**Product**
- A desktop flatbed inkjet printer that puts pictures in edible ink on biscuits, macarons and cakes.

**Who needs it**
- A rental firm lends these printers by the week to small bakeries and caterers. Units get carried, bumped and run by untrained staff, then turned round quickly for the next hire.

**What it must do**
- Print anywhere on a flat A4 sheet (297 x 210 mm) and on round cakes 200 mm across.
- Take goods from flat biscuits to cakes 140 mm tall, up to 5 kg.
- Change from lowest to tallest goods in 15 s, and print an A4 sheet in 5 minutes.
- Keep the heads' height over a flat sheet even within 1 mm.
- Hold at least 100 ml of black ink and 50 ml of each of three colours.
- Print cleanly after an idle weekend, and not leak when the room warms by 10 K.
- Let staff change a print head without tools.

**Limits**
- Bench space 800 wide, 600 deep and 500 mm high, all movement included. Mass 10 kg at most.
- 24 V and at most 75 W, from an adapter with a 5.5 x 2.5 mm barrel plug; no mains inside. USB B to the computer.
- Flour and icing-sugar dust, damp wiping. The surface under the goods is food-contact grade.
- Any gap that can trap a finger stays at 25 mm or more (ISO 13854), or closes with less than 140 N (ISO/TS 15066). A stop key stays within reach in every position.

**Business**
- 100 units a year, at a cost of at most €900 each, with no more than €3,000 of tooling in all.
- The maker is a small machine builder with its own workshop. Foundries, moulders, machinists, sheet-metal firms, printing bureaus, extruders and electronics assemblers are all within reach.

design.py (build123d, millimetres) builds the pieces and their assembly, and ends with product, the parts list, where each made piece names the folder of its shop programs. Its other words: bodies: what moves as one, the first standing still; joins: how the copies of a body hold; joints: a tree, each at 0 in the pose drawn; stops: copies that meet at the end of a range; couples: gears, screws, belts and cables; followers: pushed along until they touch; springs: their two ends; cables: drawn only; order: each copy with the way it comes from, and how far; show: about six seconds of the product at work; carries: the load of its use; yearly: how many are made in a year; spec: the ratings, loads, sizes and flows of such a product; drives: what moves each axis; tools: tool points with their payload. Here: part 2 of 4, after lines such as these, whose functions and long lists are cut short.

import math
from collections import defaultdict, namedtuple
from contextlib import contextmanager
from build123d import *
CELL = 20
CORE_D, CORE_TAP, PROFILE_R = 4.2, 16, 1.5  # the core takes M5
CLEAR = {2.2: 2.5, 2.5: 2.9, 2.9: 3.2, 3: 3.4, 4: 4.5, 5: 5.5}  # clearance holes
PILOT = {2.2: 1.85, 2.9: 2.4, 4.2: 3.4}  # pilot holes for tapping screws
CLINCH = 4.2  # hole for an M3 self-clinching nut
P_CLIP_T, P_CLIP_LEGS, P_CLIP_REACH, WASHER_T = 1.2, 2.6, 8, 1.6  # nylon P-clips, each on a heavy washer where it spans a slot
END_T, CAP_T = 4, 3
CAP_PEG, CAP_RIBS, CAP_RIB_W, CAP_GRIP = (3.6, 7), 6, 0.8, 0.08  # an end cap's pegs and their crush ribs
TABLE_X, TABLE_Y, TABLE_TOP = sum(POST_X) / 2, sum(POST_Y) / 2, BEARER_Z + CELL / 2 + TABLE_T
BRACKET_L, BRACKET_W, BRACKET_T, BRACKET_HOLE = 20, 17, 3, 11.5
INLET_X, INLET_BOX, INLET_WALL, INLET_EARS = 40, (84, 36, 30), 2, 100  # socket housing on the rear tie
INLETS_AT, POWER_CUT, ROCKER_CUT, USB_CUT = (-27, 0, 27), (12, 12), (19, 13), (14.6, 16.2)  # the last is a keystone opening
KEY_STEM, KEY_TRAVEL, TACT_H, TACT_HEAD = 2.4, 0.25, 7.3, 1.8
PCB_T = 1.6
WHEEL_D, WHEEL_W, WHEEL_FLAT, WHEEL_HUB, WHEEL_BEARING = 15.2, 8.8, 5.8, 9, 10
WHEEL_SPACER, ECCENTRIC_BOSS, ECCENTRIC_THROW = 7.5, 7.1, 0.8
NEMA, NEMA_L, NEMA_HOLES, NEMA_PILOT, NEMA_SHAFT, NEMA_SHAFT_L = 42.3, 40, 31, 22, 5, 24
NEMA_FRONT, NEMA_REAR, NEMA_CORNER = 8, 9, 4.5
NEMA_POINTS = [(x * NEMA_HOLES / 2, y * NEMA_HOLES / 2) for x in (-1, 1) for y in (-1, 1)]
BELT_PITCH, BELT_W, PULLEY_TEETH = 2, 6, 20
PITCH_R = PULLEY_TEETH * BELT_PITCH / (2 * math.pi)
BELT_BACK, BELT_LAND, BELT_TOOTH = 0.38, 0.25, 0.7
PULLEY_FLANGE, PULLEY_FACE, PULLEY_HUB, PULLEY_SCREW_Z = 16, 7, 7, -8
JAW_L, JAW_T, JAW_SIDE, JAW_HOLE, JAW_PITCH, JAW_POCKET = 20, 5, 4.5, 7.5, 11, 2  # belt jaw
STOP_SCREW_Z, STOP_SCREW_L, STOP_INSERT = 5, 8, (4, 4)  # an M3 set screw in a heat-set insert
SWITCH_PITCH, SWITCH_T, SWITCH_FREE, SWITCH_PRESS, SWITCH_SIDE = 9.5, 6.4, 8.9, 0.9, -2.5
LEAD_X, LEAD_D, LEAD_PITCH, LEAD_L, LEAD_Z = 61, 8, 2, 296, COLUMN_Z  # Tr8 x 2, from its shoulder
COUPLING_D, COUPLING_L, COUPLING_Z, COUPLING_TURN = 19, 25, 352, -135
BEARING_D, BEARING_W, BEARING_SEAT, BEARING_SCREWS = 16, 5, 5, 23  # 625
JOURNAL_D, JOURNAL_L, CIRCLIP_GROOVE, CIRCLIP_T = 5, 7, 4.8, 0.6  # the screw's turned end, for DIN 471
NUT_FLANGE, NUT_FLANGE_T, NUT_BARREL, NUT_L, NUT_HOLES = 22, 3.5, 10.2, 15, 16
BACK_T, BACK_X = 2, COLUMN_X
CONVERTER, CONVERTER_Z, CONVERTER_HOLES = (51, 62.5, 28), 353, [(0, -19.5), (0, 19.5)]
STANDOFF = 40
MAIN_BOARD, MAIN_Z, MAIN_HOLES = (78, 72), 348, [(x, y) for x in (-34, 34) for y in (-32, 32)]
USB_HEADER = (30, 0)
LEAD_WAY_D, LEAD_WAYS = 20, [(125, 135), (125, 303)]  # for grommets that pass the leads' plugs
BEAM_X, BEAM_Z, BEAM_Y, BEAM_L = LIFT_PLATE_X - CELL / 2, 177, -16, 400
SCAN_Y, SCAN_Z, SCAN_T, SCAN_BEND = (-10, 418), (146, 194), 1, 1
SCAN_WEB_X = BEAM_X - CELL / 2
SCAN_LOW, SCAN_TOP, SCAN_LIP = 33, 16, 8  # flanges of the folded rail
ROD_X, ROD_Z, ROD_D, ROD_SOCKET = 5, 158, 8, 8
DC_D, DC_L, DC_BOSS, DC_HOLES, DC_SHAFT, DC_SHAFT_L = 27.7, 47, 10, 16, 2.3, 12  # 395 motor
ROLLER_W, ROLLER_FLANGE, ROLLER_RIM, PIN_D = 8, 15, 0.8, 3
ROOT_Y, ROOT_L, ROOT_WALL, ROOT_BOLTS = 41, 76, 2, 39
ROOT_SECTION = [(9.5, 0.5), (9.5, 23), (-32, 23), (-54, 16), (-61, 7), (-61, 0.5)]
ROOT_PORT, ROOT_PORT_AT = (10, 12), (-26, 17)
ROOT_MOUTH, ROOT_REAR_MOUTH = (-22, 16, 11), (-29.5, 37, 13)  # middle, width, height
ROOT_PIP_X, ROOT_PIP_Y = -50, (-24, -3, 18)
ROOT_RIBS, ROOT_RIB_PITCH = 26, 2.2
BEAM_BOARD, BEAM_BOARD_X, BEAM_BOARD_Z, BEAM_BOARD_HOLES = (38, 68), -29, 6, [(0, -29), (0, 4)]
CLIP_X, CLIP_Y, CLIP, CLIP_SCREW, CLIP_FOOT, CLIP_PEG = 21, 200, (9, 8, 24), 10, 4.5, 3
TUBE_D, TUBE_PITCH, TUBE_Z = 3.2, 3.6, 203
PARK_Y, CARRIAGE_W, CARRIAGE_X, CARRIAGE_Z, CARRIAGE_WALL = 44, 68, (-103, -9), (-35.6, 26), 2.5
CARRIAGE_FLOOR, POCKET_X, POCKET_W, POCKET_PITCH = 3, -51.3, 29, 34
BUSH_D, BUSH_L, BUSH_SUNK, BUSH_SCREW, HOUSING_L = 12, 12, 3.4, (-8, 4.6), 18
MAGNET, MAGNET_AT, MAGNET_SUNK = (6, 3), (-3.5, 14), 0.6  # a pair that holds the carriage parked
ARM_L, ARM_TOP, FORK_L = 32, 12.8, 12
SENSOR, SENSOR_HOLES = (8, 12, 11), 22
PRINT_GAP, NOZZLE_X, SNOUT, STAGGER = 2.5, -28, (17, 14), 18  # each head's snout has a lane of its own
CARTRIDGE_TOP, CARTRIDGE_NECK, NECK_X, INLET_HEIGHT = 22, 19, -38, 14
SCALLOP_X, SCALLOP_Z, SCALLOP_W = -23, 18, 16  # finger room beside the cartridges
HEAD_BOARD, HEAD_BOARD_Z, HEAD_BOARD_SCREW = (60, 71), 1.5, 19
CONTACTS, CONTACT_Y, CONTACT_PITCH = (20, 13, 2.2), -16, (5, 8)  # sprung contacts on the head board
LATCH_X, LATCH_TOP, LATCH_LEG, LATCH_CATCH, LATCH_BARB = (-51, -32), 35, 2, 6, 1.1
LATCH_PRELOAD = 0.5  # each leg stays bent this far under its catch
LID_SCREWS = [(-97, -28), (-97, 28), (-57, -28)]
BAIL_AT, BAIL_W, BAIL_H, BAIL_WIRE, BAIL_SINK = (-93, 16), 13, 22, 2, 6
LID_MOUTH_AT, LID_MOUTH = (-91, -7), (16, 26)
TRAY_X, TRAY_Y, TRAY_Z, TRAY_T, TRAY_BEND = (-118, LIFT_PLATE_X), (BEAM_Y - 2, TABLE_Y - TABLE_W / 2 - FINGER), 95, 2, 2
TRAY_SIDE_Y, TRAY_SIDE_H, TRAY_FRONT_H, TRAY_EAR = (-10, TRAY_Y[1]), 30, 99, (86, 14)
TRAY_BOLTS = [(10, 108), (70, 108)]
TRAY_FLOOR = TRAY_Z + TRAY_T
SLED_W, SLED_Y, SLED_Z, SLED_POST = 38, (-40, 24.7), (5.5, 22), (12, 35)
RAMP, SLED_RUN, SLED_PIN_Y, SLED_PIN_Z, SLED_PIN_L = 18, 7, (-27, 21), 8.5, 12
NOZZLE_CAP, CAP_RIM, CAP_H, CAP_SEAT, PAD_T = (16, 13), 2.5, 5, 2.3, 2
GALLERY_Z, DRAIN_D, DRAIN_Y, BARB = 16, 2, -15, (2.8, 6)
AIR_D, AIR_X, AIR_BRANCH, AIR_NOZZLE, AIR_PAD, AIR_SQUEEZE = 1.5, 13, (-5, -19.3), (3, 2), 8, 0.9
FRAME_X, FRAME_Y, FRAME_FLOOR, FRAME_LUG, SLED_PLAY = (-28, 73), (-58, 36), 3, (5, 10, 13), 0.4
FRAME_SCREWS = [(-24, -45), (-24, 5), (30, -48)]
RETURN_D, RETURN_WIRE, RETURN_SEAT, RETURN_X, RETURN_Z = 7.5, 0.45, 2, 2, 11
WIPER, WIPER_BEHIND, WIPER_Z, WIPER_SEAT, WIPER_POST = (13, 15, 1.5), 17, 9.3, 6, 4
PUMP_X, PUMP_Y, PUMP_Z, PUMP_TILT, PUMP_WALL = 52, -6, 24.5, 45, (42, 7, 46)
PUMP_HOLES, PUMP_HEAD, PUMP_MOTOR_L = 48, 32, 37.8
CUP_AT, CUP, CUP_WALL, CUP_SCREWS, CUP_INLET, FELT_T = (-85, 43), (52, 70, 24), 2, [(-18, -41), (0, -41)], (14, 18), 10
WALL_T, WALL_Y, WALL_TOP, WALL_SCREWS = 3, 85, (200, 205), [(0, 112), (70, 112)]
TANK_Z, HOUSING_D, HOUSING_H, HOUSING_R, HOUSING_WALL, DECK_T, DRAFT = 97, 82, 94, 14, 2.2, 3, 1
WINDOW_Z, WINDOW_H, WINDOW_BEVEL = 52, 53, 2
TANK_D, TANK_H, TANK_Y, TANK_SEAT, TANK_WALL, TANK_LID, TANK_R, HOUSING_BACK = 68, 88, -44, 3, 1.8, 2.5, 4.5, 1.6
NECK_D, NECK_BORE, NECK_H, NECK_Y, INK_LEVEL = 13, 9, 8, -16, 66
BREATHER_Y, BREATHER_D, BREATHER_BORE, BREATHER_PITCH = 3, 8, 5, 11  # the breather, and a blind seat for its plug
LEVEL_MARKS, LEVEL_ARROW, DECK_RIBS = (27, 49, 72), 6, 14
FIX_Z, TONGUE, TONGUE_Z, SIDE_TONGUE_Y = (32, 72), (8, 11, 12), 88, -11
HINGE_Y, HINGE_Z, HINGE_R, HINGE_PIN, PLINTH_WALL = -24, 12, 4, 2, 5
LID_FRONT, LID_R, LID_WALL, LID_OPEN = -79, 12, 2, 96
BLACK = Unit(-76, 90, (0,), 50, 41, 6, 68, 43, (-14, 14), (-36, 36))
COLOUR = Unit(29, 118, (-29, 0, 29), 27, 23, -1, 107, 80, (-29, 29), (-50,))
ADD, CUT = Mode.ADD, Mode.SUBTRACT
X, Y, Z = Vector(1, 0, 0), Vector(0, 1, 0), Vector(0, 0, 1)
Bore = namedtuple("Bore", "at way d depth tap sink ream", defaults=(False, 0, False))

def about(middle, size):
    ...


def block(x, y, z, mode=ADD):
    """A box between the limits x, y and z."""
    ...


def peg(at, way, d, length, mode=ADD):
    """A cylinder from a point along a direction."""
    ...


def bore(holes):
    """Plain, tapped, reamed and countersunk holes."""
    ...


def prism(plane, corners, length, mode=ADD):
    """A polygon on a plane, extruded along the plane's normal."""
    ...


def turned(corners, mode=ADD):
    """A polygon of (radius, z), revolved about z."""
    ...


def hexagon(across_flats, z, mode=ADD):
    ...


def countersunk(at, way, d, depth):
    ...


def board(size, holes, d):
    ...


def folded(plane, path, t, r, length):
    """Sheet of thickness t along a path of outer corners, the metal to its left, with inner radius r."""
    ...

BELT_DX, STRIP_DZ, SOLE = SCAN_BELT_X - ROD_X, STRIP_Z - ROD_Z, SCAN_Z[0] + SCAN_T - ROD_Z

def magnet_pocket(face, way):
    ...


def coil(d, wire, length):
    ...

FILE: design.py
def make_root_cover():
    """Black cover on the beam's root, over the junction board. The origin lies on the beam's top."""
    front, top, foot = -ROOT_L / 2, ROOT_SECTION[1][1], ROOT_SECTION[0][1]
    with BuildPart() as cover:
        with BuildSketch(Plane.XZ) as outer:
            Polygon(*ROOT_SECTION, align=None)
            fillet([v for v in outer.vertices() if v.Y > foot and v.X < 0], 10)
            fillet([v for v in outer.vertices() if v.Y > foot and v.X > 0], 2.5)
        extrude(amount=ROOT_L / 2, both=True)
        with BuildSketch(Plane.XZ) as inner:
            Polygon(*[(x, z if z > foot else -4) for x, z in ROOT_SECTION], align=None)
            fillet([v for v in inner.vertices() if v.Y > foot and v.X < 0], 10)
            offset(amount=-ROOT_WALL)
        extrude(amount=ROOT_L / 2 - ROOT_WALL, both=True, mode=CUT)
        for k in range(ROOT_RIBS):  # fluted front
            x = 6 - k * ROOT_RIB_PITCH
            block(about(x, 1), (front, front + 0.6), (foot, min(top - 4, top - 4 + (x + 30) * 0.33)), CUT)
        for y in about(0, ROOT_BOLTS):
            peg((0, y, 0), Z, 13, top - 1)
            bore([Bore((0, y, top), -Z, 9, top - 3), Bore((0, y, 0), Z, CLEAR[5], top)])
        for x, y in BEAM_BOARD_HOLES:  # bosses for the board
            peg((BEAM_BOARD_X + x, y, BEAM_BOARD_Z + PCB_T), Z, 6, top - 1 - BEAM_BOARD_Z - PCB_T)
            peg((BEAM_BOARD_X + x, y, BEAM_BOARD_Z + PCB_T), Z, PILOT[2.2], 9, CUT)
        block(about(ROOT_PORT_AT[0], ROOT_PORT[0] + 1), about(ROOT_PORT_AT[1], ROOT_PORT[1] + 1), (top - 4, top), CUT)
        block(about(0, 13), (front, front + ROOT_WALL), (0, 6.5), CUT)  # over the black loom's clip
        for y in (-28, -6):  # two shallow panels on the shoulder
            prism(Plane.XZ.offset(-y - 4), [(-44, 18.6), (-30, 22.4), (-30, top), (-44, top)], 8, CUT)
        for y in ROOT_PIP_Y:  # three pips beside them
            peg((ROOT_PIP_X, y, 16.5), Z, 2, 1.6)
        for (x, width, height), way in ((ROOT_MOUTH, -Y), (ROOT_REAR_MOUTH, Y)):  # mouths for the loom in front, and for the data plug and flat cable behind
            with BuildSketch(Plane.XZ.offset(way.Y * front)):
                with Locations((x, foot)):
                    RectangleRounded(width, 2 * height, 5)
            extrude(amount=ROOT_WALL, dir=-way, mode=CUT)
    return cover.part


def make_beam_board():
    return board(BEAM_BOARD, BEAM_BOARD_HOLES, 2.7)


def make_tube_clip():
    """Holds the four ink tubes and the head cable at the middle of the scan; a peg keeps it from turning."""
    low = TUBE_Z - SCAN_Z[1] - TUBE_PITCH
    with BuildPart() as clip:
        block(about(0, CLIP[0]), about(0, CLIP[1]), (0, CLIP[2]))
        block(about(0, CLIP[0]), (0, CLIP_SCREW + 5), (0, CLIP_FOOT))
        peg((0, 0, 0), -Z, CLIP_PEG, SCAN_T)
        with BuildSketch(Plane.XZ):
            with Locations((0, low + 2 * TUBE_PITCH)):
                SlotCenterToCenter(4 * TUBE_PITCH, TUBE_D + 0.4, rotation=90)
        extrude(amount=CLIP[1] / 2, both=True, mode=CUT)
        bore([countersunk((0, CLIP_SCREW, CLIP_FOOT), -Z, 3, CLIP_FOOT)])
    return clip.part


# ======== Carriage

BACK_IN = CARRIAGE_X[1] - CARRIAGE_WALL
FLOOR_Z, ARM_Z = CARRIAGE_Z[0] + CARRIAGE_FLOOR, PITCH_R + BELT_BACK
ARM_T = ARM_TOP - ARM_Z
NOZZLE_DX, NOZZLE_DZ = NOZZLE_X - ROD_X, TABLE_TOP + PRINT_GAP - ROD_Z
POCKETS, LANES = about(0, POCKET_PITCH), about(0, STAGGER)
BUSH_SEATS = [Bore((0, side * CARRIAGE_W / 2, 0), -side * Y, BUSH_D, BUSH_L + BUSH_SUNK, sink=BUSH_D + 1, ream=True) for side in (-1, 1)]


def make_carriage():
    (left, back), (bottom, top), wall, half = CARRIAGE_X, CARRIAGE_Z, CARRIAGE_WALL, CARRIAGE_W / 2
    pocket = POCKET_X - wall
    lip = about(SCAN_WEB_X - SCAN_TOP + SCAN_T / 2 - ROD_X, SCAN_T + 0.4)
    lip_z = SCAN_Z[1] - SCAN_LIP - ROD_Z
    with BuildPart() as carriage:
        prism(Plane.XZ.offset(-half), [(back, bottom), (back, top), (left, top), (left, bottom + pocket - left), (pocket, bottom)], CARRIAGE_W)
        prism(Plane.XZ.offset(wall - half), [(pocket - 4, bottom + 8), (pocket, bottom + 8), (pocket, top), (left + wall, top), (left + wall, bottom + 4 + pocket - left - wall)], CARRIAGE_W - 2 * wall, CUT)
        block((pocket, BACK_IN), about(0, CARRIAGE_W - 2 * wall), (INLET_HEIGHT - 5, top), CUT)
        block((BACK_IN - PCB_T - 0.2, BACK_IN), about(0, HEAD_BOARD[0] + 0.6), (HEAD_BOARD_Z - HEAD_BOARD[1] / 2, top), CUT)
        for x, y in zip(LANES, POCKETS):  # cartridge pockets, nozzle windows that take only their own head, and the latches' catches
            block((POCKET_X, BACK_IN), about(y, POCKET_W), (FLOOR_Z, top), CUT)
            block(about(NOZZLE_DX + x, SNOUT[0] + 0.6), about(y, SNOUT[1] + 0.6), (bottom, top), CUT)
            block((LATCH_X[0] - 0.3, LATCH_X[1] + 0.3), about(y, POCKET_W + 2), (0, LATCH_CATCH), CUT)
        peg((SCALLOP_X, -half, SCALLOP_Z), Y, SCALLOP_W, CARRIAGE_W, CUT)
        block(about(SCALLOP_X, SCALLOP_W), about(0, CARRIAGE_W), (SCALLOP_Z, top), CUT)
        for x, y in LID_SCREWS:
            prism(Plane.XZ.offset(-y - 4), [(x + 4, top), (x - 4, top)] + [(at, bottom + 2 + pocket - at) for at in about(x, 8)], 8)
            peg((x, y, top), -Z, PILOT[2.9], 9, CUT)
        block((back, MAGNET_AT[0] + 4.5), (-half, 6 - half), (BUSH_D / 2 + 1, lip_z - 7))  # holds the parking magnet
        for side in (-1, 1):  # bush housings, and forks that ride on the rail's lip
            peg((0, side * half, 0), -side * Y, BUSH_D + 5, HOUSING_L)
            block((back, 0), (side * half, side * (half - HOUSING_L)), about(0, BUSH_D + 4))
            ends = side * half, side * (half - FORK_L)
            block((BACK_IN, lip[1] + wall), ends, (lip_z - 7, lip_z - 1))
            block((lip[0] - wall, lip[1] + wall), ends, (lip_z - 1, lip_z + 5))
            block(lip, ends, (lip_z - 1, lip_z + 5), CUT)
            bore([Bore((BUSH_SCREW[0], side * half, BUSH_SCREW[1]), -side * Y, d, depth) for d, depth in ((9.4, BUSH_SUNK), (PILOT[2.9], 13))])  # a screw's washer keeps the bush in
        bore([magnet_pocket(-half, Y)])
        block((back, BELT_DX + JAW_SIDE), about(0, ARM_L), (ARM_Z, ARM_TOP))  # arm for belt and sensor
        bore(BUSH_SEATS + [Bore((0, side * (half - BUSH_L - BUSH_SUNK), 0), -side * Y, ROD_D + 1.5, half, sink=BUSH_D) for side in (-1, 1)])
        bore([Bore((BELT_DX - JAW_HOLE, y, ARM_Z), Z, CLEAR[3], ARM_T) for y in about(0, JAW_PITCH)])
        with BuildSketch(Plane.XY.offset(ARM_TOP)):  # pockets for the jaw's lock nuts
            with Locations(*[(BELT_DX - JAW_HOLE, y) for y in about(0, JAW_PITCH)]):
                RegularPolygon(2.9, 6, major_radius=False, rotation=90)
        extrude(amount=-JAW_POCKET, mode=CUT)
        bore([Bore((BELT_DX, y, ARM_Z), Z, PILOT[2.2], ARM_T) for y in about(0, SENSOR_HOLES)])
        peg((back, 0, HEAD_BOARD_SCREW), X, 6, 4)
        bore([Bore((BACK_IN, 0, HEAD_BOARD_SCREW), X, PILOT[2.2], 7), Bore((left, 0, HEAD_BOARD_SCREW), X, 7, 9)])  # the board's screw, and the driver's way to it
    return carriage.part


LID_T = LATCH_TOP - CARRIAGE_Z[1]
BAIL_HOLES = [Bore((x, BAIL_AT[1], LID_T), -Z, BAIL_WIRE, BAIL_SINK) for x in about(BAIL_AT[0], BAIL_W)]


def make_carriage_lid():
    with BuildPart() as lid:
        block((CARRIAGE_X[0], LATCH_X[0] - 1), about(0, CARRIAGE_W), (0, LID_T))
        chamfer(lid.edges().group_by(Axis.Z)[-1], 1.5)
        with BuildSketch():
            with Locations(LID_MOUTH_AT):
                RectangleRounded(*LID_MOUTH, 3)
        extrude(amount=LID_T, mode=CUT)
        block((-79, -61), (-CARRIAGE_W / 2, 5 - CARRIAGE_W / 2), (LID_T - 3, LID_T), CUT)  # finger notch
        edge = LATCH_X[0] - 1
        prism(Plane.XZ.offset(-28), [(edge - 6, 0), (edge, 0), (edge, 6)], 50, CUT)  # lets the tubes rise with a cartridge
        peg((-69, CARRIAGE_W / 2 - 4, LID_T), Z, 3, 1.5)  # pip at the far edge
        bore(BAIL_HOLES + [Bore((x, y, LID_T), -Z, d, depth) for x, y in LID_SCREWS for d, depth in ((6.4, LID_T - 3), (CLEAR[2.9], LID_T))])
    return lid.part


def make_latch():
    """Snaps down over a cartridge; its legs are drawn free. The barbs' 45 degree backs ride on the catches and press the cartridge on the floor with about 4 N.
    They let go when the lip is pulled up with about 26 N."""
    out, barb, catch = POCKET_W / 2 - 0.2, POCKET_W / 2 + LATCH_BARB, LATCH_CATCH + LATCH_PRELOAD
    half = [(5, CARTRIDGE_TOP), (5, CARRIAGE_Z[1] + 2), (out - LATCH_LEG, CARRIAGE_Z[1] + 2), (out - LATCH_LEG, 1), (out - 0.4, 1), (barb, LATCH_CATCH - 1.5), (barb, catch - LATCH_BARB),
            (out, catch + 0.2), (out, LATCH_TOP - 1.5), (out - 1.5, LATCH_TOP)]
    with BuildPart() as latch:
        prism(Plane.YZ, half + [(-y, z) for y, z in reversed(half)], LATCH_X[1] - LATCH_X[0])
        block((0, LATCH_X[1] - LATCH_X[0] + 3), about(0, 18), (LATCH_TOP - 2.5, LATCH_TOP))
    return latch.part


def make_tube_bail():
    r = BAIL_W / 2
    with BuildPart() as bail:
        with BuildLine(Plane.XZ) as path:
            Line((-r, -BAIL_SINK), (-r, BAIL_H - r))
            ThreePointArc((-r, BAIL_H - r), (0, BAIL_H), (r, BAIL_H - r))
            Line((r, BAIL_H - r), (r, -BAIL_SINK))
        with BuildSketch(Plane((-r, 0, -BAIL_SINK))):
            Circle(BAIL_WIRE / 2)
        sweep(path=path.wire())
    return bail.part


HEAD_BOARD_HOLES = [(0, HEAD_BOARD_SCREW - HEAD_BOARD_Z)]


def make_head_board():
    return board(HEAD_BOARD, HEAD_BOARD_HOLES, 2.7)


# ======== Tray and service station

UNITS = {"Black": BLACK, "Colour": COLOUR}
STATION = Vector(NOZZLE_X, PARK_Y, TRAY_FLOOR)
HOUSING_SCREWS = [(unit.x + x, TANK_Z + z) for unit in UNITS.values() for x in unit.screws for z in FIX_Z]
DECK_SCREWS = [(unit.x + x, TANK_Z + TONGUE_Z) for unit in UNITS.values() for x in unit.tongues]
BEAM_END_SCREWS = [(BEAM_X, z) for z in about(BEAM_Z, CELL)]
# The tray's origin is the outer corner of floor, front and left side.
TRAY_AT = Vector(TRAY_X[0], TRAY_Y[0], TRAY_Z)
TRAY_W, TRAY_D, TRAY_CORNER = TRAY_X[1] - TRAY_X[0], TRAY_Y[1] - TRAY_Y[0], TRAY_T + TRAY_BEND
TRAY_SIDE = tuple(y - TRAY_AT.Y for y in TRAY_SIDE_Y)
TRAY_FRONT = (2 * TRAY_CORNER, TRAY_W - 2 * TRAY_CORNER)
TRAY_EAR_X = TRAY_EAR[0] - TRAY_AT.X
TRAY_FRONT_HOLES = [(x - TRAY_AT.X, z - TRAY_Z, d) for points, d in ((DECK_SCREWS, CLEAR[2.9]), (BEAM_END_SCREWS, CLEAR[5]), (HOUSING_SCREWS, CLINCH)) for x, z in points]
TRAY_RIGHT_HOLES = [(y - TRAY_AT.Y, z - TRAY_Z, CLEAR[4]) for y, z in TRAY_BOLTS]
FLOOR_SCREWS = [(STATION.X + x, STATION.Y + y) for x, y in FRAME_SCREWS] + [(CUP_AT[0] + x, CUP_AT[1] + y) for x, y in CUP_SCREWS]
TRAY_FLOOR_HOLES = [(x - TRAY_AT.X, y - TRAY_AT.Y, CLINCH) for x, y in FLOOR_SCREWS]
TRAY_LEFT_HOLES = [(y - TRAY_AT.Y, z - TRAY_Z, CLINCH) for y, z in WALL_SCREWS]


def make_tray():
    with BuildPart() as tray:
        folded(Plane.XZ.offset(-TRAY_SIDE[1]), [(0, TRAY_SIDE_H), (0, 0), (TRAY_W, 0), (TRAY_W, TRAY_SIDE_H)], TRAY_T, TRAY_BEND, TRAY_SIDE[1] - TRAY_SIDE[0])
        folded(Plane.YZ.offset(TRAY_FRONT[0]), [(0, TRAY_FRONT_H), (0, 0), (TRAY_D, 0)], TRAY_T, TRAY_BEND, TRAY_FRONT[1] - TRAY_FRONT[0])
        block((0, TRAY_EAR_X), (0, TRAY_T), (TRAY_EAR[1], TRAY_FRONT_H))
        bore([Bore((x, 0, z), Y, d, TRAY_T) for x, z, d in TRAY_FRONT_HOLES] + [Bore((TRAY_W, y, z), -X, d, TRAY_T) for y, z, d in TRAY_RIGHT_HOLES])
        bore([Bore((x, y, 0), Z, d, TRAY_T) for x, y, d in TRAY_FLOOR_HOLES] + [Bore((0, y, z), X, d, TRAY_T) for y, z, d in TRAY_LEFT_HOLES])
    return tray.part


RAMP_WAY = Vector(0, math.cos(math.radians(RAMP)), -math.sin(math.radians(RAMP)))
RETURN_Y = (FRAME_Y[0] + 4 - RETURN_SEAT, SLED_Y[0] + RETURN_SEAT)
RETURN_L = RETURN_Y[1] - RETURN_Y[0]
CAPS = list(zip(LANES, POCKETS))
WIPERS = [(x, y + WIPER_BEHIND) for x, y in CAPS]
AIR_PAD_Y = SLED_Y[0] - AIR_NOZZLE[1] + AIR_SQUEEZE - CAP_H
FLANGE_WAY = Vector(math.cos(math.radians(PUMP_TILT)), 0, math.sin(math.radians(PUMP_TILT)))
SLED_PIN_HOLES = [Bore((side * (SLED_W / 2 + SLED_PLAY + FRAME_LUG[0]), y, SLED_PIN_Z), -side * X, PIN_D, FRAME_LUG[0]) for side in (-1, 1) for y in SLED_PIN_Y]


def make_service_frame():
    """Carries the sled's four pins, its spring and vent pad, the two wipers and the pump."""
    front, pump = FRAME_Y[0], Vector(PUMP_X, PUMP_Y, PUMP_Z)
    (left, right), wall_t, wall_h = about(PUMP_X, PUMP_WALL[0]), *PUMP_WALL[1:]
    with BuildPart() as frame:
        block(FRAME_X, FRAME_Y, (0, FRAME_FLOOR))
        for hole in SLED_PIN_HOLES:
            x, y, _ = hole.at
            block((x, x + hole.way.X * FRAME_LUG[0]), about(y, FRAME_LUG[1]), (0, FRAME_LUG[2]))
        block(about(RETURN_X, RETURN_D + 6), (front, RETURN_Y[0] + RETURN_SEAT), (0, RETURN_Z + 6))
        peg((RETURN_X, RETURN_Y[0], RETURN_Z), Y, RETURN_D + 1, RETURN_SEAT, CUT)
        block(about(AIR_X, AIR_PAD + 2), (AIR_PAD_Y - 5, AIR_PAD_Y), (0, GALLERY_Z + AIR_PAD / 2 + 1))
        for x, y in WIPERS:
            block(about(x, WIPER[0]), about(y, WIPER_POST), (0, WIPER_Z + WIPER_SEAT))
            block(about(x, WIPER[0]), about(y, WIPER[2] + 0.1), (WIPER_Z, WIPER_Z + WIPER_SEAT), CUT)
        prism(Plane.XZ.offset(-PUMP_Y - wall_t), [(left, 0), (right, 0), (right, wall_h), (left + 13, wall_h), (left, wall_h - 13)], wall_t)
        bore([Bore(pump, Y, DC_D + 1, wall_t)] + [Bore(pump + FLANGE_WAY * r, Y, PILOT[2.9], wall_t) for r in about(0, PUMP_HOLES)])
        bore(SLED_PIN_HOLES + [Bore((x, y, 0), Z, CLEAR[3], FRAME_FLOOR) for x, y in FRAME_SCREWS])
    return frame.part


def gallery(d, *corners):
    """A round passage through points, with a small chamber at each turn."""
    points = [Vector(corner) for corner in corners]
    for a, b in zip(points, points[1:]):
        peg(a, b - a, d, (b - a).length, CUT)
    with Locations(*points[1:-1]):
        Box(d + 0.2, d + 0.2, d + 0.2, mode=CUT)


def make_cap_sled():
    """The parking carriage pushes its post, and its ramps climb the pins until the caps close on the nozzles.
    The caps are vented until the last 0.9 of that run, so they press no air into the heads; 2 short of home the pump drains them."""
    (front, _), top, z = SLED_Y, SLED_Z[1], GALLERY_Z
    (black_x, _), (colour_x, colour_y) = CAPS
    with BuildPart() as sled:
        block(about(0, SLED_W), SLED_Y, SLED_Z)
        block(about(0, SLED_POST[0]), (front, -CARRIAGE_W / 2), (top, SLED_POST[1]))
        for x, y in CAPS:
            block(about(x, NOZZLE_CAP[0] + 0.4), about(y, NOZZLE_CAP[1] + 0.4), (top - CAP_SEAT, top), CUT)
        x, y = WIPERS[0]
        block((-SLED_W / 2, x + WIPER[0] / 2 + 0.8), (y - WIPER_POST / 2 - SLED_RUN - 0.3, y + WIPER_POST / 2 + 0.6), SLED_Z, CUT)  # round the black head's wiper
        with BuildSketch(Plane.YZ):
            for y in SLED_PIN_Y:
                with Locations(Location((y, SLED_PIN_Z), -RAMP) * Pos(0.25 - SLED_RUN / 2, -0.1)):
                    SlotCenterToCenter(SLED_RUN + 0.5, PIN_D + 0.2)
        extrude(amount=SLED_W / 2, both=True, mode=CUT)
        peg((RETURN_X, front, RETURN_Z), Y, RETURN_D + 1, RETURN_SEAT, CUT)
        with Locations(Plane((black_x, front - BARB[1] / 2, z), z_dir=-Y)):  # barb for the pump's tube of bore 2
            Cone(BARB[0] / 2 + 0.2, BARB[0] / 2 - 0.1, BARB[1] / 2, align=(Align.CENTER, Align.CENTER, Align.MIN))
        peg((black_x, front, z), -Y, BARB[0], BARB[1] / 2)
        peg((black_x, front + 1, z), -Y, 1.2, BARB[1] + 1, CUT)
        gallery(DRAIN_D, (black_x, front + 1, z), (black_x, DRAIN_Y, z), (colour_x, DRAIN_Y, z), (colour_x, colour_y, z), (colour_x, colour_y, top))
        peg((black_x, DRAIN_Y, z), Z, DRAIN_D, top - z, CUT)
        peg((AIR_X, front, z), -Y, *AIR_NOZZLE)
        gallery(AIR_D, (AIR_X, front - AIR_NOZZLE[1], z), (AIR_X, AIR_BRANCH[1], z), (AIR_X, colour_y, z), (AIR_X, colour_y, top))
        gallery(AIR_D, (AIR_X, AIR_BRANCH[1], z), (*AIR_BRANCH, z), (*AIR_BRANCH, top))
    return sled.part


def make_nozzle_cap():
    """Soft closed-cell sponge, squeezed by a quarter on the nozzle plate with about 2 N."""
    with BuildPart() as cap:
        with BuildSketch():
            RectangleRounded(*NOZZLE_CAP, CAP_RIM + 1)
            RectangleRounded(*[size - 2 * CAP_RIM for size in NOZZLE_CAP], 1, mode=CUT)
        extrude(amount=CAP_H)
    return cap.part


def pad(length, width, t):
    with BuildPart() as sheet:
        with BuildSketch():
            RectangleRounded(length, width, 1)
        extrude(amount=t)
    return sheet.part


def make_cap_pad():
    return pad(*[size - 2 * CAP_RIM for size in NOZZLE_CAP], PAD_T)


def make_vent_pad():
    return pad(AIR_PAD, AIR_PAD, CAP_H)


def make_wiper():
    """Each stands just behind its own cap and in its own head's lane, and is passed by scan 28; printing starts at scan 51."""
    return pad(*WIPER)


def make_waste_felt():
    return pad(CUP[0] - 2 * CUP_WALL, CUP[1] - 2 * CUP_WALL, FELT_T)


def make_sled_spring():
    return coil(RETURN_D, RETURN_WIRE, RETURN_L)


def make_waste_cup():
    with BuildPart() as cup:
        with BuildSketch():
            with Locations(*CUP_SCREWS):
                RectangleRounded(10, 14, 2)
                Circle(CLEAR[3] / 2, mode=CUT)
        extrude(amount=FRAME_FLOOR)
        with BuildSketch():
            RectangleRounded(*CUP[:2], CUP_WALL + 1)
        extrude(amount=CUP[2])
        with BuildSketch(Plane.XY.offset(CUP_WALL)):
            RectangleRounded(CUP[0] - 2 * CUP_WALL, CUP[1] - 2 * CUP_WALL, 1)
        extrude(amount=CUP[2], mode=CUT)
        peg((CUP_INLET[0], -CUP[1] / 2, CUP_INLET[1]), Y, TUBE_D + 1.3, CUP_WALL, CUT)  # for the waste tube
    return cup.part


def make_side_wall():
    """Guards the carriage's left side. x runs back from the tanks, y up from the tray, z toward the carriage."""
    length, (low, high) = WALL_Y - TRAY_Y[0], [z - TRAY_Z for z in WALL_TOP]
    with BuildPart() as wall:
        prism(Plane.XY, [(0, 0), (TRAY_D, 0), (TRAY_D, TRAY_SIDE_H), (length, TRAY_SIDE_H + 15), (length, high), (length - 8, high), (length - 14, low), (0, low)], WALL_T)
        block((3, 22), (low - 3, low), (WALL_T, WALL_T + 6))
        block((54, 56.5), (low - 10, high), (0, WALL_T + 10))
        peg((80, low - 0.5, 0), Z, 7, WALL_T + 3.5)
        for x in (30, length - 10):  # ribs
            block(about(x, 2), (TRAY_SIDE_H + 2, low - 12), (WALL_T, WALL_T + 4))
        bore([countersunk((y - TRAY_Y[0], z - TRAY_Z, 0), Z, 3, WALL_T) for y, z in WALL_SCREWS])
    return wall.part


# ======== Ink tanks. Housing, deck and lid have their origins on the back face's middle line.

def rounded_front(width, y, radius, height, back_radius=0):
    with BuildSketch(Plane.XY.offset(height)) as plan:
        with Locations((0, sum(y) / 2)):
            Rectangle(width, y[1] - y[0])
        fillet(plan.vertices().group_by(Axis.Y)[0], radius)
        if back_radius:
            fillet(plan.vertices().group_by(Axis.Y)[-1], back_radius)
    return plan.sketch


def lean(height):
    """How far a drafted wall moves over a height."""
    return height * math.tan(math.radians(DRAFT))


def housing_room(unit):
    wall = HOUSING_WALL
    with BuildPart() as room:
        extrude(rounded_front(unit.width - 2 * wall, (wall - HOUSING_D, -HOUSING_BACK), HOUSING_R - wall, HOUSING_H, 3), TANK_SEAT - HOUSING_H, taper=DRAFT)
        fillet(room.edges().group_by(Axis.Z)[0], 0.8)
    return room.part


def housing_windows(unit):
    with BuildPart() as windows:
        for x in unit.tanks:
            for depth, grow in ((0, WINDOW_BEVEL), (WINDOW_BEVEL, 0), (2 * HOUSING_WALL, -0.1)):
                with BuildSketch(Plane.XZ.offset(HOUSING_D - depth)):
                    with Locations((x, WINDOW_Z)):
                        RectangleRounded(unit.window + 2 * grow, WINDOW_H + 2 * grow, 1.5 + grow)
            loft(ruled=True)
    return windows.part


def housing(unit):
    """A tub whose flat back is screwed to the tray through the windows."""
    half, seat = unit.width / 2, (TANK_SEAT, TANK_SEAT + 1.5)
    seat_w, seat_d = [size - 2 * lean(TANK_H) + 0.6 for size in (unit.tank_w, TANK_D)]
    with BuildPart() as tub:
        extrude(rounded_front(unit.width, (-HOUSING_D, 5), HOUSING_R, HOUSING_H), -HOUSING_H, taper=DRAFT)
        chamfer(tub.edges().group_by(Axis.Z)[0], 1)
        block((-half, half), (0, 5), (0, HOUSING_H), CUT)
        add(housing_room(unit), mode=CUT)
        add(housing_windows(unit), mode=CUT)
        for x in unit.tanks:  # ribs round each tank's foot
            for side in (-1, 1):
                block(about(x + side * (seat_w / 2 + 0.7), 1.4), about(TANK_Y, 40), seat)
            block(about(x, 12), about(TANK_Y + seat_d / 2 + 0.7, 1.4), seat)
        bore([Bore((x, 0, z), -Y, CLEAR[3], 4) for x in unit.screws for z in FIX_Z] + [Bore((x, 0, TONGUE_Z), -Y, CLEAR[2.9], 3) for x in unit.tongues])
        if unit is COLOUR:
            for z, out, thick in ((30, -lean(HOUSING_H - 30), 1.2), (HOUSING_H, 4, 3)):  # fin on the outer corner
                with BuildSketch(Plane.XY.offset(z)):
                    with Locations((half - 1.5, HOUSING_R + 4.5 - HOUSING_D)):
                        Rectangle(out + 1.5, thick, align=(Align.MIN, Align.CENTER))
            loft(ruled=True)
            block(about(BEAM_X - unit.x, 12), (-4, 0), (BEAM_END_SCREWS[0][1] - TANK_Z - 6, HOUSING_H), CUT)  # room for the beam's screws
    return tub.part


def make_black_housing():
    return housing(BLACK)


SIDE_HOLE = Bore((COLOUR.width / 2, SIDE_TONGUE_Y, TONGUE_Z), -X, CLEAR[2.9], HOUSING_WALL + 0.5)  # for the deck's right screw, clear of the column


def make_colour_housing():
    with BuildPart() as tub:
        add(housing(COLOUR))
        bore([SIDE_HOLE])
    return tub.part


def hinge_holes(x, width, depth, d):
    return [Bore((x + side * width / 2, HINGE_Y, HINGE_Z), -side * X, d, depth) for side in (-1, 1)]


def pin_seats(unit):
    return hinge_holes(unit.lid_x, unit.plinth_w, PLINTH_WALL, HINGE_PIN)


def deck(unit):
    """Closes a housing; the raised plinth carries the lid's hinge and hides the tube elbows."""
    top, plinth = HINGE_Z + HINGE_R, about(unit.lid_x, unit.plinth_w)
    with BuildPart() as cover:
        block(plinth, (HINGE_Y - HINGE_R, 0), (0, top))
        fillet(cover.edges().filter_by(Axis.X).group_by(Axis.Z)[-1].sort_by(Axis.Y)[0], HINGE_R - 0.1)
        extrude(rounded_front(unit.width, (-HOUSING_D, 0), HOUSING_R, 0), DECK_T)
        block((plinth[0] + PLINTH_WALL, plinth[1] - PLINTH_WALL), (HINGE_Y - 1, 0), (0, top - 2.4), CUT)
        block((plinth[0] + 4, plinth[1] - 4), (HINGE_Y + 1, -5), (top - 0.4, top), CUT)  # recess for the label
        for x in [plinth[1] + 6] + [plinth[0] - 8] * (unit is COLOUR):  # lugs behind the lid
            block(about(x, 7), (-7, 0), (DECK_T, top + 2))
        if unit is BLACK:  # ledge that continues the side wall
            block((-unit.width / 2, 9 - unit.width / 2), (HOUSING_R - HOUSING_D, 0), (DECK_T, WALL_TOP[0] - TANK_Z - HOUSING_H))
        bore([Bore((x, TANK_Y + NECK_Y, 0), Z, NECK_D + 0.6, DECK_T) for x in unit.tanks] + pin_seats(unit))
        with BuildSketch():  # for each tank's breather and its plug's seat
            with Locations(*[(x, TANK_Y + BREATHER_Y) for x in unit.tanks]):
                SlotCenterToCenter(BREATHER_PITCH, BREATHER_D + 0.6)
        extrude(amount=DECK_T, mode=CUT)
        for x in unit.tanks:  # two ribs in the finger gap before each neck
            for rib in about(x, DECK_RIBS):
                prism(Plane.YZ.offset(rib - 0.8), [(LID_FRONT - 1, DECK_T), (LID_FRONT + 12, DECK_T), (LID_FRONT + 9, DECK_T + 2), (LID_FRONT + 2, DECK_T + 2)], 1.6)
        for x in unit.tongues:  # tongues for the screws from the tray
            back = -HOUSING_BACK - lean(TONGUE[2]) - 0.1
            block(about(x, TONGUE[0]), (back - TONGUE[1], back), (-TONGUE[2], 0))
            peg((x, back, TONGUE_Z - HOUSING_H), -Y, PILOT[2.9], TONGUE[1], CUT)
        if unit is COLOUR:
            side = unit.width / 2 - HOUSING_WALL - lean(TONGUE[2]) - 0.1
            block((side - TONGUE[1], side), about(SIDE_TONGUE_Y, TONGUE[0]), (-TONGUE[2], 0))
            peg((side, SIDE_TONGUE_Y, TONGUE_Z - HOUSING_H), -X, PILOT[2.9], TONGUE[1], CUT)
    return cover.part


def make_black_deck():
    return deck(BLACK)


def make_colour_deck():
    return deck(COLOUR)

def lid(unit):
    top, back, grip = HINGE_Z + HINGE_R, HINGE_Y - HINGE_R - 0.5, about(0, unit.lid_w - 2 * LID_R + 6)
    with BuildPart() as cover:
        extrude(rounded_front(unit.lid_w, (LID_FRONT, back), LID_R, DECK_T), top - DECK_T)
        chamfer(cover.edges().group_by(Axis.Z)[-1].filter_by(lambda e: e.center().Y < back - 1), 0.8)
        extrude(rounded_front(unit.lid_w - 2 * LID_WALL, (LID_FRONT + LID_WALL, back), LID_R - LID_WALL, 0), top - LID_WALL, mode=CUT)
        block(grip, (LID_FRONT, LID_FRONT + 4), (DECK_T, DECK_T + 2.5), CUT)  # finger gap
        block(grip, (LID_FRONT - 1.5, LID_FRONT + 2), (top - LID_WALL, top))  # lip
        for side in (-1, 1):
            inner = unit.plinth_w / 2 + 0.3
            block((side * inner, side * unit.lid_w / 2), (back - 3, HINGE_Y), about(HINGE_Z, 2 * HINGE_R))
            peg((side * inner, HINGE_Y, HINGE_Z), side * X, 2 * HINGE_R, unit.lid_w / 2 - inner)
        bore(hinge_holes(0, unit.lid_w, unit.lid_w / 2, HINGE_PIN + 0.3))
    return cover.part


def make_black_lid():
    return lid(BLACK)


def make_colour_lid():
    return lid(COLOUR)


# ======== Bought parts

def make_screw(kind, d, length):
    """ISO 4762 cap, ISO 7380 button, ISO 10642 countersunk, ISO 4026 set, ISO 7045 pan and self-tapping screws."""
    r, tip = d / 2, 0.12 * d
    shank = [(0, -length), (r - tip, -length), (r, tip - length)]
    if kind == "TAPPING":
        shank = [(0, -length), (0.1 * d, -length), (r, 0.8 * d - length)]
    cap = {3: 2.75, 4: 3.5, 5: 4.25}.get(d)
    head = {
        "ISO4762": lambda: [(r, 0), (cap, 0), (cap, 0.9 * d), (0.91 * cap, d), (0, d)],
        "ISO7380": lambda: [(r, 0), (0.95 * d, 0), (0.95 * d, 0.08 * d), (0.86 * d, 0.22 * d), (0.65 * d, 0.42 * d), (0.38 * d, 0.55 * d), (0, 0.55 * d)],
        "ISO10642": lambda: [(r, -0.62 * d), (1.12 * d, 0), (0, 0)],
        "ISO4026": lambda: [(r, 0), (0, 0)],
    }.get(kind, lambda: [(r, 0), (0.95 * d, 0), (0.95 * d, 0.48 * d), (0.62 * d, 0.83 * d), (0, 0.83 * d)])()
    top = head[-1][1]
    with BuildPart() as screw:
        turned(shank + head)
        if kind in ("TAPPING", "ISO7045"):
            for size in ((d, 0.22 * d), (0.22 * d, d)):
                block(about(0, size[0]), about(0, size[1]), (top - 0.4 * d, top), CUT)
        else:
            hexagon({"ISO4762": 0.8, "ISO4026": 0.5}.get(kind, 0.6) * d, (top - 0.45 * d, top), CUT)
    return screw.part


def make_nut(d, across_flats, height, collar=0):
    with BuildPart() as nut:
        hexagon(across_flats, (0, height))
        if collar:
            peg((0, 0, height), Z, across_flats - 0.5, collar)
        peg((0, 0, 0), Z, d, height + collar, CUT)
    return nut.part


def make_ring(bore_d, outer_d, length):
    with BuildPart() as ring:
        peg((0, 0, 0), Z, outer_d, length)
        peg((0, 0, 0), Z, bore_d, length, CUT)
    return ring.part


def make_grommet():
    r, hole = LEAD_WAY_D / 2, LEAD_WAY_D / 2 - 2.5
    with BuildPart() as grommet:
        turned([(hole, 2), (r + 1.5, 2), (r + 2.5, 0), (r + 0.1, 0), (r + 0.1, -BACK_T), (r + 2.5, -BACK_T), (r + 1.5, -BACK_T - 2), (hole, -BACK_T - 2)])
    return grommet.part


def make_circlip():
    with BuildPart() as circlip:
        with BuildSketch():
            Circle(CIRCLIP_GROOVE / 2 + 1.1)
            with Locations((CIRCLIP_GROOVE / 2 + 0.6, 0)):
                RectangleRounded(2.2, 4.4, 0.8)
                Rectangle(4, 0.6, mode=CUT)
            Circle(CIRCLIP_GROOVE / 2, mode=CUT)
        extrude(amount=CIRCLIP_T)
    return circlip.part


def make_bush():
    with BuildPart() as bush:
        add(make_ring(ROD_D + 0.05, BUSH_D + 0.04, BUSH_L))
        chamfer(bush.edges().filter_by(GeomType.CIRCLE), 0.4)
    return bush.part


def make_p_clip(d):
    """Drawn closed: the loom runs along y above the origin, and the screw stands at +x."""
    t, screw = P_CLIP_T, d / 2 + P_CLIP_REACH
    r, b, upper = (d + t) / 2, 1 + t / 2, P_CLIP_LEGS - t / 2
    fall = math.degrees(math.asin((r + t / 2 - upper - b) / (r + b)))
    knee = (r + b) * math.cos(math.radians(fall))
    with BuildPart() as clip:
        with BuildLine(Plane.XZ) as path:
            Line((screw + 5, t / 2), (0, t / 2))
            CenterArc((0, r + t / 2), r, -90, -270 - fall)
            CenterArc((knee, upper + b), b, 180 - fall, 90 + fall)
            Line((knee, upper), (screw + 5, upper))
        with BuildSketch(Plane((screw + 5, 0, t / 2), x_dir=Y, z_dir=-X)):
            Rectangle(10, t)
        sweep(path=path.line)
        peg((screw, 0, 0), Z, 4.4, P_CLIP_LEGS, CUT)
        fillet(clip.edges().filter_by(Axis.Z).group_by(Axis.X)[-1], 4)
    return clip.part


def make_clinch_nut():
    with BuildPart() as nut:
        turned([(1.5, -0.9), (CLINCH / 2, -0.9), (CLINCH / 2, 0), (3.15, 0), (3.15, 1.5), (1.5, 1.5)])
    return nut.part


def make_insert():
    with BuildPart() as insert:
        peg((0, 0, 0), -Z, *STOP_INSERT)
        peg((0, 0, 0), -Z, 3, STOP_INSERT[1], CUT)
    return insert.part


def make_magnet():
    with BuildPart() as magnet:
        peg((0, 0, 0), Z, *MAGNET)
        chamfer(magnet.edges().filter_by(GeomType.CIRCLE), 0.2)
    return magnet.part


def make_standoff():
    with BuildPart() as standoff:
        hexagon(5.5, (0, STANDOFF))
        bore([Bore((0, 0, 0), Z, 3, 8), Bore((0, 0, STANDOFF), -Z, 3, 8)])
    return standoff.part


def make_dowel(d, length):
    with BuildPart() as dowel:
        peg((0, 0, 0), Z, d, length)
        chamfer(dowel.edges().filter_by(GeomType.CIRCLE), 0.1 * d)
    return dowel.part


def make_grooved_pin(d, length, grooves):
    """Three rolled grooves between two heights; their ridges bite into a drilled hole, and are drawn as driven."""
    with BuildPart() as pin:
        add(make_dowel(d, length))
        peg((0, 0, grooves[0]), Z, d + 0.02, grooves[1] - grooves[0])
        with BuildSketch(Plane.XY.offset(grooves[0])):
            with PolarLocations(d / 2, 3):
                Rectangle(0.15 * d, 0.15 * d, rotation=45)
        extrude(amount=grooves[1] - grooves[0], mode=CUT)
    return pin.part


def make_slot_nut(d):
    """Hammer nut for slot 6, turned and tight; the slot runs along x."""
    with BuildPart() as nut:
        turned([(0, 0), (5, 0), (5, -2), (3.9, -3.1), (0, -3.1)])
        block(about(0, 5.8), about(0, 12), (-4, 0), Mode.INTERSECT)
        with BuildSketch() as neck:
            Rectangle(5.8, 5.8)
            fillet([v for v in neck.vertices() if v.X * v.Y > 0], 2.6)
        extrude(amount=1.3)
        peg((0, 0, 2), -Z, d, 6, CUT)
    return nut.part


def make_corner_bracket():
    with BuildPart() as bracket:
        prism(Plane.XZ.offset(-BRACKET_W / 2), [(0, 0), (BRACKET_L, 0), (BRACKET_L, BRACKET_T), (BRACKET_T, BRACKET_L), (0, BRACKET_L)], BRACKET_W)
        block((BRACKET_T, BRACKET_L), about(0, BRACKET_W - 4), (BRACKET_T, BRACKET_L), CUT)
        bore([Bore((BRACKET_HOLE, 0, 0), Z, CLEAR[5], BRACKET_T), Bore((0, 0, BRACKET_HOLE), X, CLEAR[5], BRACKET_T)])
    return bracket.part


def make_end_cap(cells):
    """Its pegs clear the profile's cores by 0.3 a side; their ribs crush to suit the cores' pitch, and are drawn as driven."""
    with BuildSketch() as ribbed:
        with PolarLocations(0, CAP_RIBS // 2, angular_range=180):
            Rectangle(2 * CORE_D, CAP_RIB_W)
        Circle((CORE_D + CAP_GRIP) / 2, mode=Mode.INTERSECT)
        Circle(CAP_PEG[0] / 2)
    with BuildPart() as cap:
        with BuildSketch():
            RectangleRounded(CELL * len(cells), CELL, PROFILE_R)
        extrude(amount=CAP_T)
        with BuildSketch():
            with Locations(*cells):
                add(ribbed.sketch)
        extrude(amount=-CAP_PEG[1])
    return cap.part


def make_wheel_tyre():
    r, edge = WHEEL_D / 2, (WHEEL_W - WHEEL_FLAT) / 2
    with BuildPart() as tyre:
        turned([(WHEEL_BEARING / 2, -WHEEL_W / 2), (r - edge, -WHEEL_W / 2), (r, -WHEEL_FLAT / 2), (r, WHEEL_FLAT / 2), (r - edge, WHEEL_W / 2), (WHEEL_BEARING / 2, WHEEL_W / 2)])
    return tyre.part


def make_wheel_bearings(outer=WHEEL_BEARING):
    """Two ball bearings and the shim between them; the rings are flush, and the shields lie between."""
    with BuildPart() as pair:
        peg((0, 0, -WHEEL_HUB / 2), Z, outer - 0.06, WHEEL_HUB)
        for z in about(0, WHEEL_HUB):
            turned([(3.3, z - 0.3), (outer / 2 - 0.6, z - 0.3), (outer / 2 - 0.6, z + 0.3), (3.3, z + 0.3)], CUT)
        peg((0, 0, -WHEEL_HUB / 2), Z, 5.02, WHEEL_HUB, CUT)
    return pair.part


def make_eccentric():
    with BuildPart() as eccentric:
        with BuildSketch():
            with Locations((-ECCENTRIC_THROW, 0)):
                RegularPolygon(5, 6, major_radius=False)
        extrude(amount=WHEEL_SPACER - 1)
        peg((-ECCENTRIC_THROW, 0, 0), -Z, ECCENTRIC_BOSS, 2.5)
        peg((0, 0, 0), Z, 7, WHEEL_SPACER)
        peg((0, 0, -3), Z, 5.1, WHEEL_SPACER + 3, CUT)
    return eccentric.part


def stepper_slice(z):
    with BuildSketch(Plane.XY.offset(z[0])) as outline:
        Rectangle(NEMA, NEMA)
        chamfer(outline.vertices(), NEMA_CORNER)
    extrude(outline.sketch, z[1] - z[0])


def make_stepper_caps():
    with BuildPart() as caps:
        stepper_slice((-NEMA_FRONT, 0))
        stepper_slice((-NEMA_L, NEMA_REAR - NEMA_L))
        peg((0, 0, 0), Z, NEMA_PILOT, 2)
        for x, y in NEMA_POINTS:  # tie screws
            peg((x, y, 0), -Z, 3, NEMA_L)
        block(about(0, 16), (-NEMA / 2 - 4, 0), (2 - NEMA_L, NEMA_REAR - NEMA_L))  # socket for the lead
        bore([Bore((0, 0, 2), -Z, NEMA_SHAFT + 0.06, NEMA_FRONT + 1)] + [Bore((x, y, 0), -Z, 3, 4.5) for x, y in NEMA_POINTS] + [Bore((x, y, -NEMA_L), Z, 5.6, 1.2) for x, y in NEMA_POINTS])
    return caps.part


def make_stepper_stator():
    with BuildPart() as stator:
        stepper_slice((NEMA_REAR - NEMA_L, -NEMA_FRONT))
        bore([Bore((x, y, 0), -Z, 3, NEMA_L) for x, y in NEMA_POINTS])
    return stator.part


def make_stepper_shaft():
    with BuildPart() as shaft:
        peg((0, 0, NEMA_SHAFT_L), -Z, NEMA_SHAFT, NEMA_SHAFT_L + NEMA_FRONT - 1.1)
        chamfer(shaft.edges().group_by(Axis.Z)[-1], 0.3)
        block((NEMA_SHAFT / 2 - 0.5, NEMA_SHAFT), about(0, NEMA_SHAFT), (6, NEMA_SHAFT_L), CUT)
    return shaft.part


def make_dc_motor():
    with BuildPart() as motor:
        peg((0, 0, 0), -Z, DC_D, DC_L)
        fillet(motor.edges().group_by(Axis.Z)[-1], 0.9)
        peg((0, 0, -DC_L - 2.5), Z, DC_BOSS, DC_L + 4.5)
        for x in about(0, 18):
            block(about(x, 0.4), about(0, 2.8), (-DC_L - 5, -DC_L))
        bore([Bore((0, 0, 2), -Z, DC_SHAFT + 0.04, 8)] + [Bore((x, 0, 0), -Z, 2.5, 4) for x in about(0, DC_HOLES)])
    return motor.part


def make_dc_shaft():
    with BuildPart() as shaft:
        peg((0, 0, DC_SHAFT_L), -Z, DC_SHAFT, DC_SHAFT_L + 5.9)
    return shaft.part


def make_pulley(bore_d, hub=0, flange=PULLEY_FLANGE):
    """GT2 pulley; its teeth are centred on z = 0, and the hub with its set screw lies below."""
    tips = PITCH_R - BELT_LAND
    with BuildPart() as pulley:
        with BuildSketch():
            Circle(tips)
            with PolarLocations(tips, PULLEY_TEETH, start_angle=180 / PULLEY_TEETH):
                Rectangle(2 * BELT_TOOTH + 0.1, 1.2, mode=CUT)
        extrude(amount=PULLEY_FACE / 2, both=True)
        peg((0, 0, PULLEY_FACE / 2), Z, flange, 0.8)
        peg((0, 0, -PULLEY_FACE / 2), -Z, flange, 0.8 + hub)
        peg((0, 0, PULLEY_FACE), -Z, bore_d, 3 * PULLEY_FACE, CUT)
        if hub:
            peg((0, 0, PULLEY_SCREW_Z), X, 3, flange, CUT)
    return pulley.part


def make_belt(centres):
    """GT2 belt round two pulleys, the first at the origin and the second along x."""
    # It is cut from open stock, and its two ends meet in the jaw; drawn as a closed loop
    turn = math.pi * PITCH_R

    def on_loop(s, h):
        lap, s = divmod(s, centres + turn)
        a = max(s - centres, 0) / PITCH_R
        x, y = min(s, centres) + (PITCH_R + h) * math.sin(a), (PITCH_R + h) * math.cos(a)
        return (centres - x, -y) if lap else (x, y)

    tooth = [(-0.6, -BELT_LAND), (-0.3, -BELT_LAND - BELT_TOOTH), (0.3, -BELT_LAND - BELT_TOOTH), (0.6, -BELT_LAND)]
    inside = [on_loop((k + 0.5) * BELT_PITCH + u, h) for k in range(round(2 * (centres + turn) / BELT_PITCH)) for u, h in tooth]
    with BuildSketch() as back:
        with Locations((centres / 2, 0)):
            SlotCenterToCenter(centres, 2 * (PITCH_R + BELT_BACK))
    with BuildPart() as belt:
        extrude(Pos(0, 0, -BELT_W / 2) * Face(back.wire(), [Wire.make_polygon(inside)]), BELT_W, dir=Z, clean=False)
    return belt.part


def make_lead_screw():
    """Rolled Tr8 x 2, right-handed: the thread's crest, flanks and root are ruled between helices. Its lower end is turned for the bearing and a circlip."""
    crest, root, turns = LEAD_D / 2 - 0.02, LEAD_D / 2 - 1.1, LEAD_L // LEAD_PITCH
    corners = [(crest, 0), (crest, 0.73), (root, 1.02), (root, 1.71), (crest, LEAD_PITCH)]
    helices = [Edge.make_helix(LEAD_PITCH, LEAD_PITCH, r, (0, 0, z)) for r, z in corners]
    one_turn = [Face.make_surface_from_curves(a, b) for a, b in zip(helices, helices[1:])]
    ramp = Face.make_surface_from_curves(helices[0], Edge.make_line((0, 0, 0), (0, 0, LEAD_PITCH)))
    step = Face(Wire.make_polygon([(0, 0, 0), *[(r, 0, z) for r, z in corners], (0, 0, LEAD_PITCH)]))
    faces = [Pos(0, 0, k * LEAD_PITCH) * face for k in range(turns) for face in one_turn]
    faces += [Pos(0, 0, k * LEAD_PITCH) * face for k in (0, turns) for face in (ramp, step)]
    end, groove = JOURNAL_D / 2, (-BEARING_W, -BEARING_W - CIRCLIP_T - 0.1)
    with BuildPart() as screw:
        add(Pos(0, 0, -LEAD_PITCH - 0.1) * Solid(Shell(faces)).fix())
        block(about(0, 2 * LEAD_D), about(0, 2 * LEAD_D), (-2 * LEAD_PITCH, 0), CUT)
        turned([(0, 0), (end, 0), (end, groove[0]), (CIRCLIP_GROOVE / 2, groove[0]), (CIRCLIP_GROOVE / 2, groove[1]), (end, groove[1]), (end, 0.4 - JOURNAL_L), (end - 0.4, -JOURNAL_L), (0, -JOURNAL_L)])
    return screw.part


def make_lead_nut():
    with BuildPart() as nut:
        peg((0, 0, 0), -Z, NUT_FLANGE, NUT_FLANGE_T)
        peg((0, 0, -NUT_FLANGE_T - 1.5), Z, NUT_BARREL, NUT_L)
        peg((0, 0, -NUT_L), Z, LEAD_D, 2 * NUT_L, CUT)
        with PolarLocations(NUT_HOLES / 2, 4):
            Cylinder(1.75, 2 * NUT_FLANGE_T, mode=CUT)
    return nut.part


COUPLING_SCREWS = (3.5, COUPLING_L - 3.5)


def make_coupling():
    with BuildPart() as coupling:
        peg((0, 0, 0), Z, COUPLING_D, COUPLING_L)
        chamfer(coupling.edges().filter_by(GeomType.CIRCLE), 0.5)
        for k in range(5):  # the flexing cuts
            z = 8 + 2.1 * k
            turned([(6, z), (COUPLING_D, z), (COUPLING_D, z + 0.6), (6, z + 0.6)], CUT)
        bore([Bore((0, 0, 0), Z, LEAD_D, COUPLING_L - 11), Bore((0, 0, 0), Z, NEMA_SHAFT, COUPLING_L)] + [Bore((0, 0, z), X, 4, COUPLING_D) for z in COUPLING_SCREWS])
    return coupling.part


def make_switch_case():
    """Subminiature microswitch, 20 x 10, with its three 2.8 tabs; the plunger points along x."""
    with BuildPart() as case:
        block((-2.9, 7.3), about(0, 19.8), (0, SWITCH_T))
        chamfer(case.edges().filter_by(Axis.Z), 0.4)
        for y in (-8, -0.8, 8):
            block((-9.3, -2.9), about(y, 0.5), about(SWITCH_T / 2, 2.8))
        bore([Bore((0, y, 0), Z, 2.35, SWITCH_T) for y in about(0, SWITCH_PITCH)] + [Bore((7.3, SWITCH_SIDE, SWITCH_T / 2), -X, 2.06, 4)])
    return case.part


def make_switch_plunger():
    with BuildPart() as plunger:
        peg((SWITCH_FREE, SWITCH_SIDE, SWITCH_T / 2), -X, 2, SWITCH_FREE - 3.3 - SWITCH_PRESS)
    return plunger.part


def make_tact_body():
    with BuildPart() as body:
        block(about(0, 6), about(0, 6), (0, 3.5))
        for y in about(0, 4.5):
            block(about(0, 8.8), about(y, 0.7), (0, 0.3))
        peg((0, 0, 3.5), -Z, 3.56, 2.25, CUT)
    return body.part


def make_tact_button():
    with BuildPart() as button:
        peg((0, 0, 1.5), Z, 3.5, TACT_H - TACT_HEAD - 1.5)
        block(about(0, KEY_STEM + 0.04), about(0, KEY_STEM + 0.04), (TACT_H - TACT_HEAD, TACT_H))
    return button.part


def make_converter():
    """Caged converter; the screw terminals stand on a step at -y."""
    w, length, h = CONVERTER
    with BuildPart() as converter:
        block(about(0, w), (14 - length / 2, length / 2), (0, h))
        block(about(0, w), about(0, length), (0, 5))
        block(about(0, 46), (1 - length / 2, 14 - length / 2), (0, h - 13))
        for k in range(-2, 3):
            peg((k * 9, 7 - length / 2, h - 13), Z, 6, 2.5)
        with Locations((0, 7, h)):
            with GridLocations(8, 0, int(w // 8) - 1, 1):
                Box(3, length - 28, 2, mode=CUT)
        bore([Bore((x, y, 0), Z, 3, 5) for x, y in CONVERTER_HOLES])
    return converter.part


def make_main_board():
    """The print engine's own board, with its USB header, processor and cable sockets."""
    with BuildPart() as main:
        add(board(MAIN_BOARD, MAIN_HOLES, 3.2))
        block(about(USB_HEADER[0], 5), about(USB_HEADER[1], 12), (PCB_T, PCB_T + 7))
        block(about(0, 20), about(4, 20), (PCB_T, PCB_T + 2))
        for x in (-20, 0, 20):
            block(about(x, 12), about(-28, 6), (PCB_T, PCB_T + 7))
        block(about(-30, 6), about(4, 24), (PCB_T, PCB_T + 4))
    return main.part


def snap_in(cut, depth):
    """Case of a panel part: a flange on z = 0, two sprung barbs behind the panel, and two tabs."""
    w, h = cut
    barb = [(w / 2 + 0.5, -INLET_WALL), (w / 2 - 0.1, -INLET_WALL - 5)]
    block(about(0, w + 2.5), about(0, h + 2.5), (0, 1.5))
    block(about(0, w - 0.2), about(0, h - 0.2), (-depth, 0))
    prism(Plane.XZ.offset(-2), barb + [(-x, z) for x, z in reversed(barb)], 4)
    for x in about(0, 6):
        block(about(x, 0.8), about(0, 4.8), (-depth - 6, -depth))


def make_power_socket():
    """For a 5.5 x 2.5 barrel plug."""
    with BuildPart() as power:
        snap_in(POWER_CUT, 14)
        turned([(1.25, 1.5), (2.9, 1.5), (2.9, -9), (1.25, -9)], CUT)
    return power.part


def make_rocker():
    with BuildPart() as rocker:
        snap_in(ROCKER_CUT, 12)
        prism(Plane.XZ.offset(-4.5), [(-7, 1.5), (7, 1.5), (7, 5.5), (0, 3), (-7, 2.5)], 9)
    return rocker.part


def make_usb_socket():
    """For a USB B plug."""
    with BuildPart() as usb:
        snap_in(USB_CUT, 20)
        block(about(0, 8.5), about(0, 7.8), (-8, 1.5), CUT)
        block(about(0, 5.6), about(0, 3.2), (-8, 0.5))
    return usb.part


def make_cartridge(inlets, lane):
    """Thermal print head with its ink inlets; the sprung contacts behind it press it against the pocket's front wall."""
    x = POCKET_X + 0.05, BACK_IN - PCB_T - CONTACTS[2]
    with BuildPart() as cartridge:
        block(x, about(0, POCKET_W - 0.6), (FLOOR_Z, -2))
        block((NECK_X, x[1]), about(0, CARTRIDGE_NECK), (-2, CARTRIDGE_TOP))
        block(about(NOZZLE_DX + lane, SNOUT[0]), about(0, SNOUT[1]), (NOZZLE_DZ, FLOOR_Z))
        chamfer(cartridge.edges().group_by(Axis.Z)[0], 0.4)
        for y in inlets:
            peg((NECK_X, y, INLET_HEIGHT), -X, 2.6, 6)
    return cartridge.part


def make_contact_block():
    """Eight leaf contacts with ramps both ways, drawn as a cartridge presses them."""
    length, width, height = CONTACTS
    with BuildPart() as contacts:
        block(about(0, length), about(0, width), (0, 1.2))
        for k in range(4):
            for y in about(0, CONTACT_PITCH[1]):
                prism(Plane.YZ.offset((k - 1.5) * CONTACT_PITCH[0] - 0.6), [(y - 2.3, 1.2), (y + 2.3, 1.2), (y + 0.3, height), (y - 0.3, height)], 1.2)
    return contacts.part


def make_strip_sensor():
    with BuildPart() as sensor:
        block(about(0, SENSOR[0]), about(0, SENSOR[1]), (0, SENSOR[2]))
        block(about(0, 5), about(0, SENSOR_HOLES + 6), (0, 2))
        block(about(0, 1.6), about(0, SENSOR[1]), (4.5, SENSOR[2]), CUT)
        bore([Bore((0, y, 0), Z, CLEAR[2.2], 2) for y in about(0, SENSOR_HOLES)])
    return sensor.part
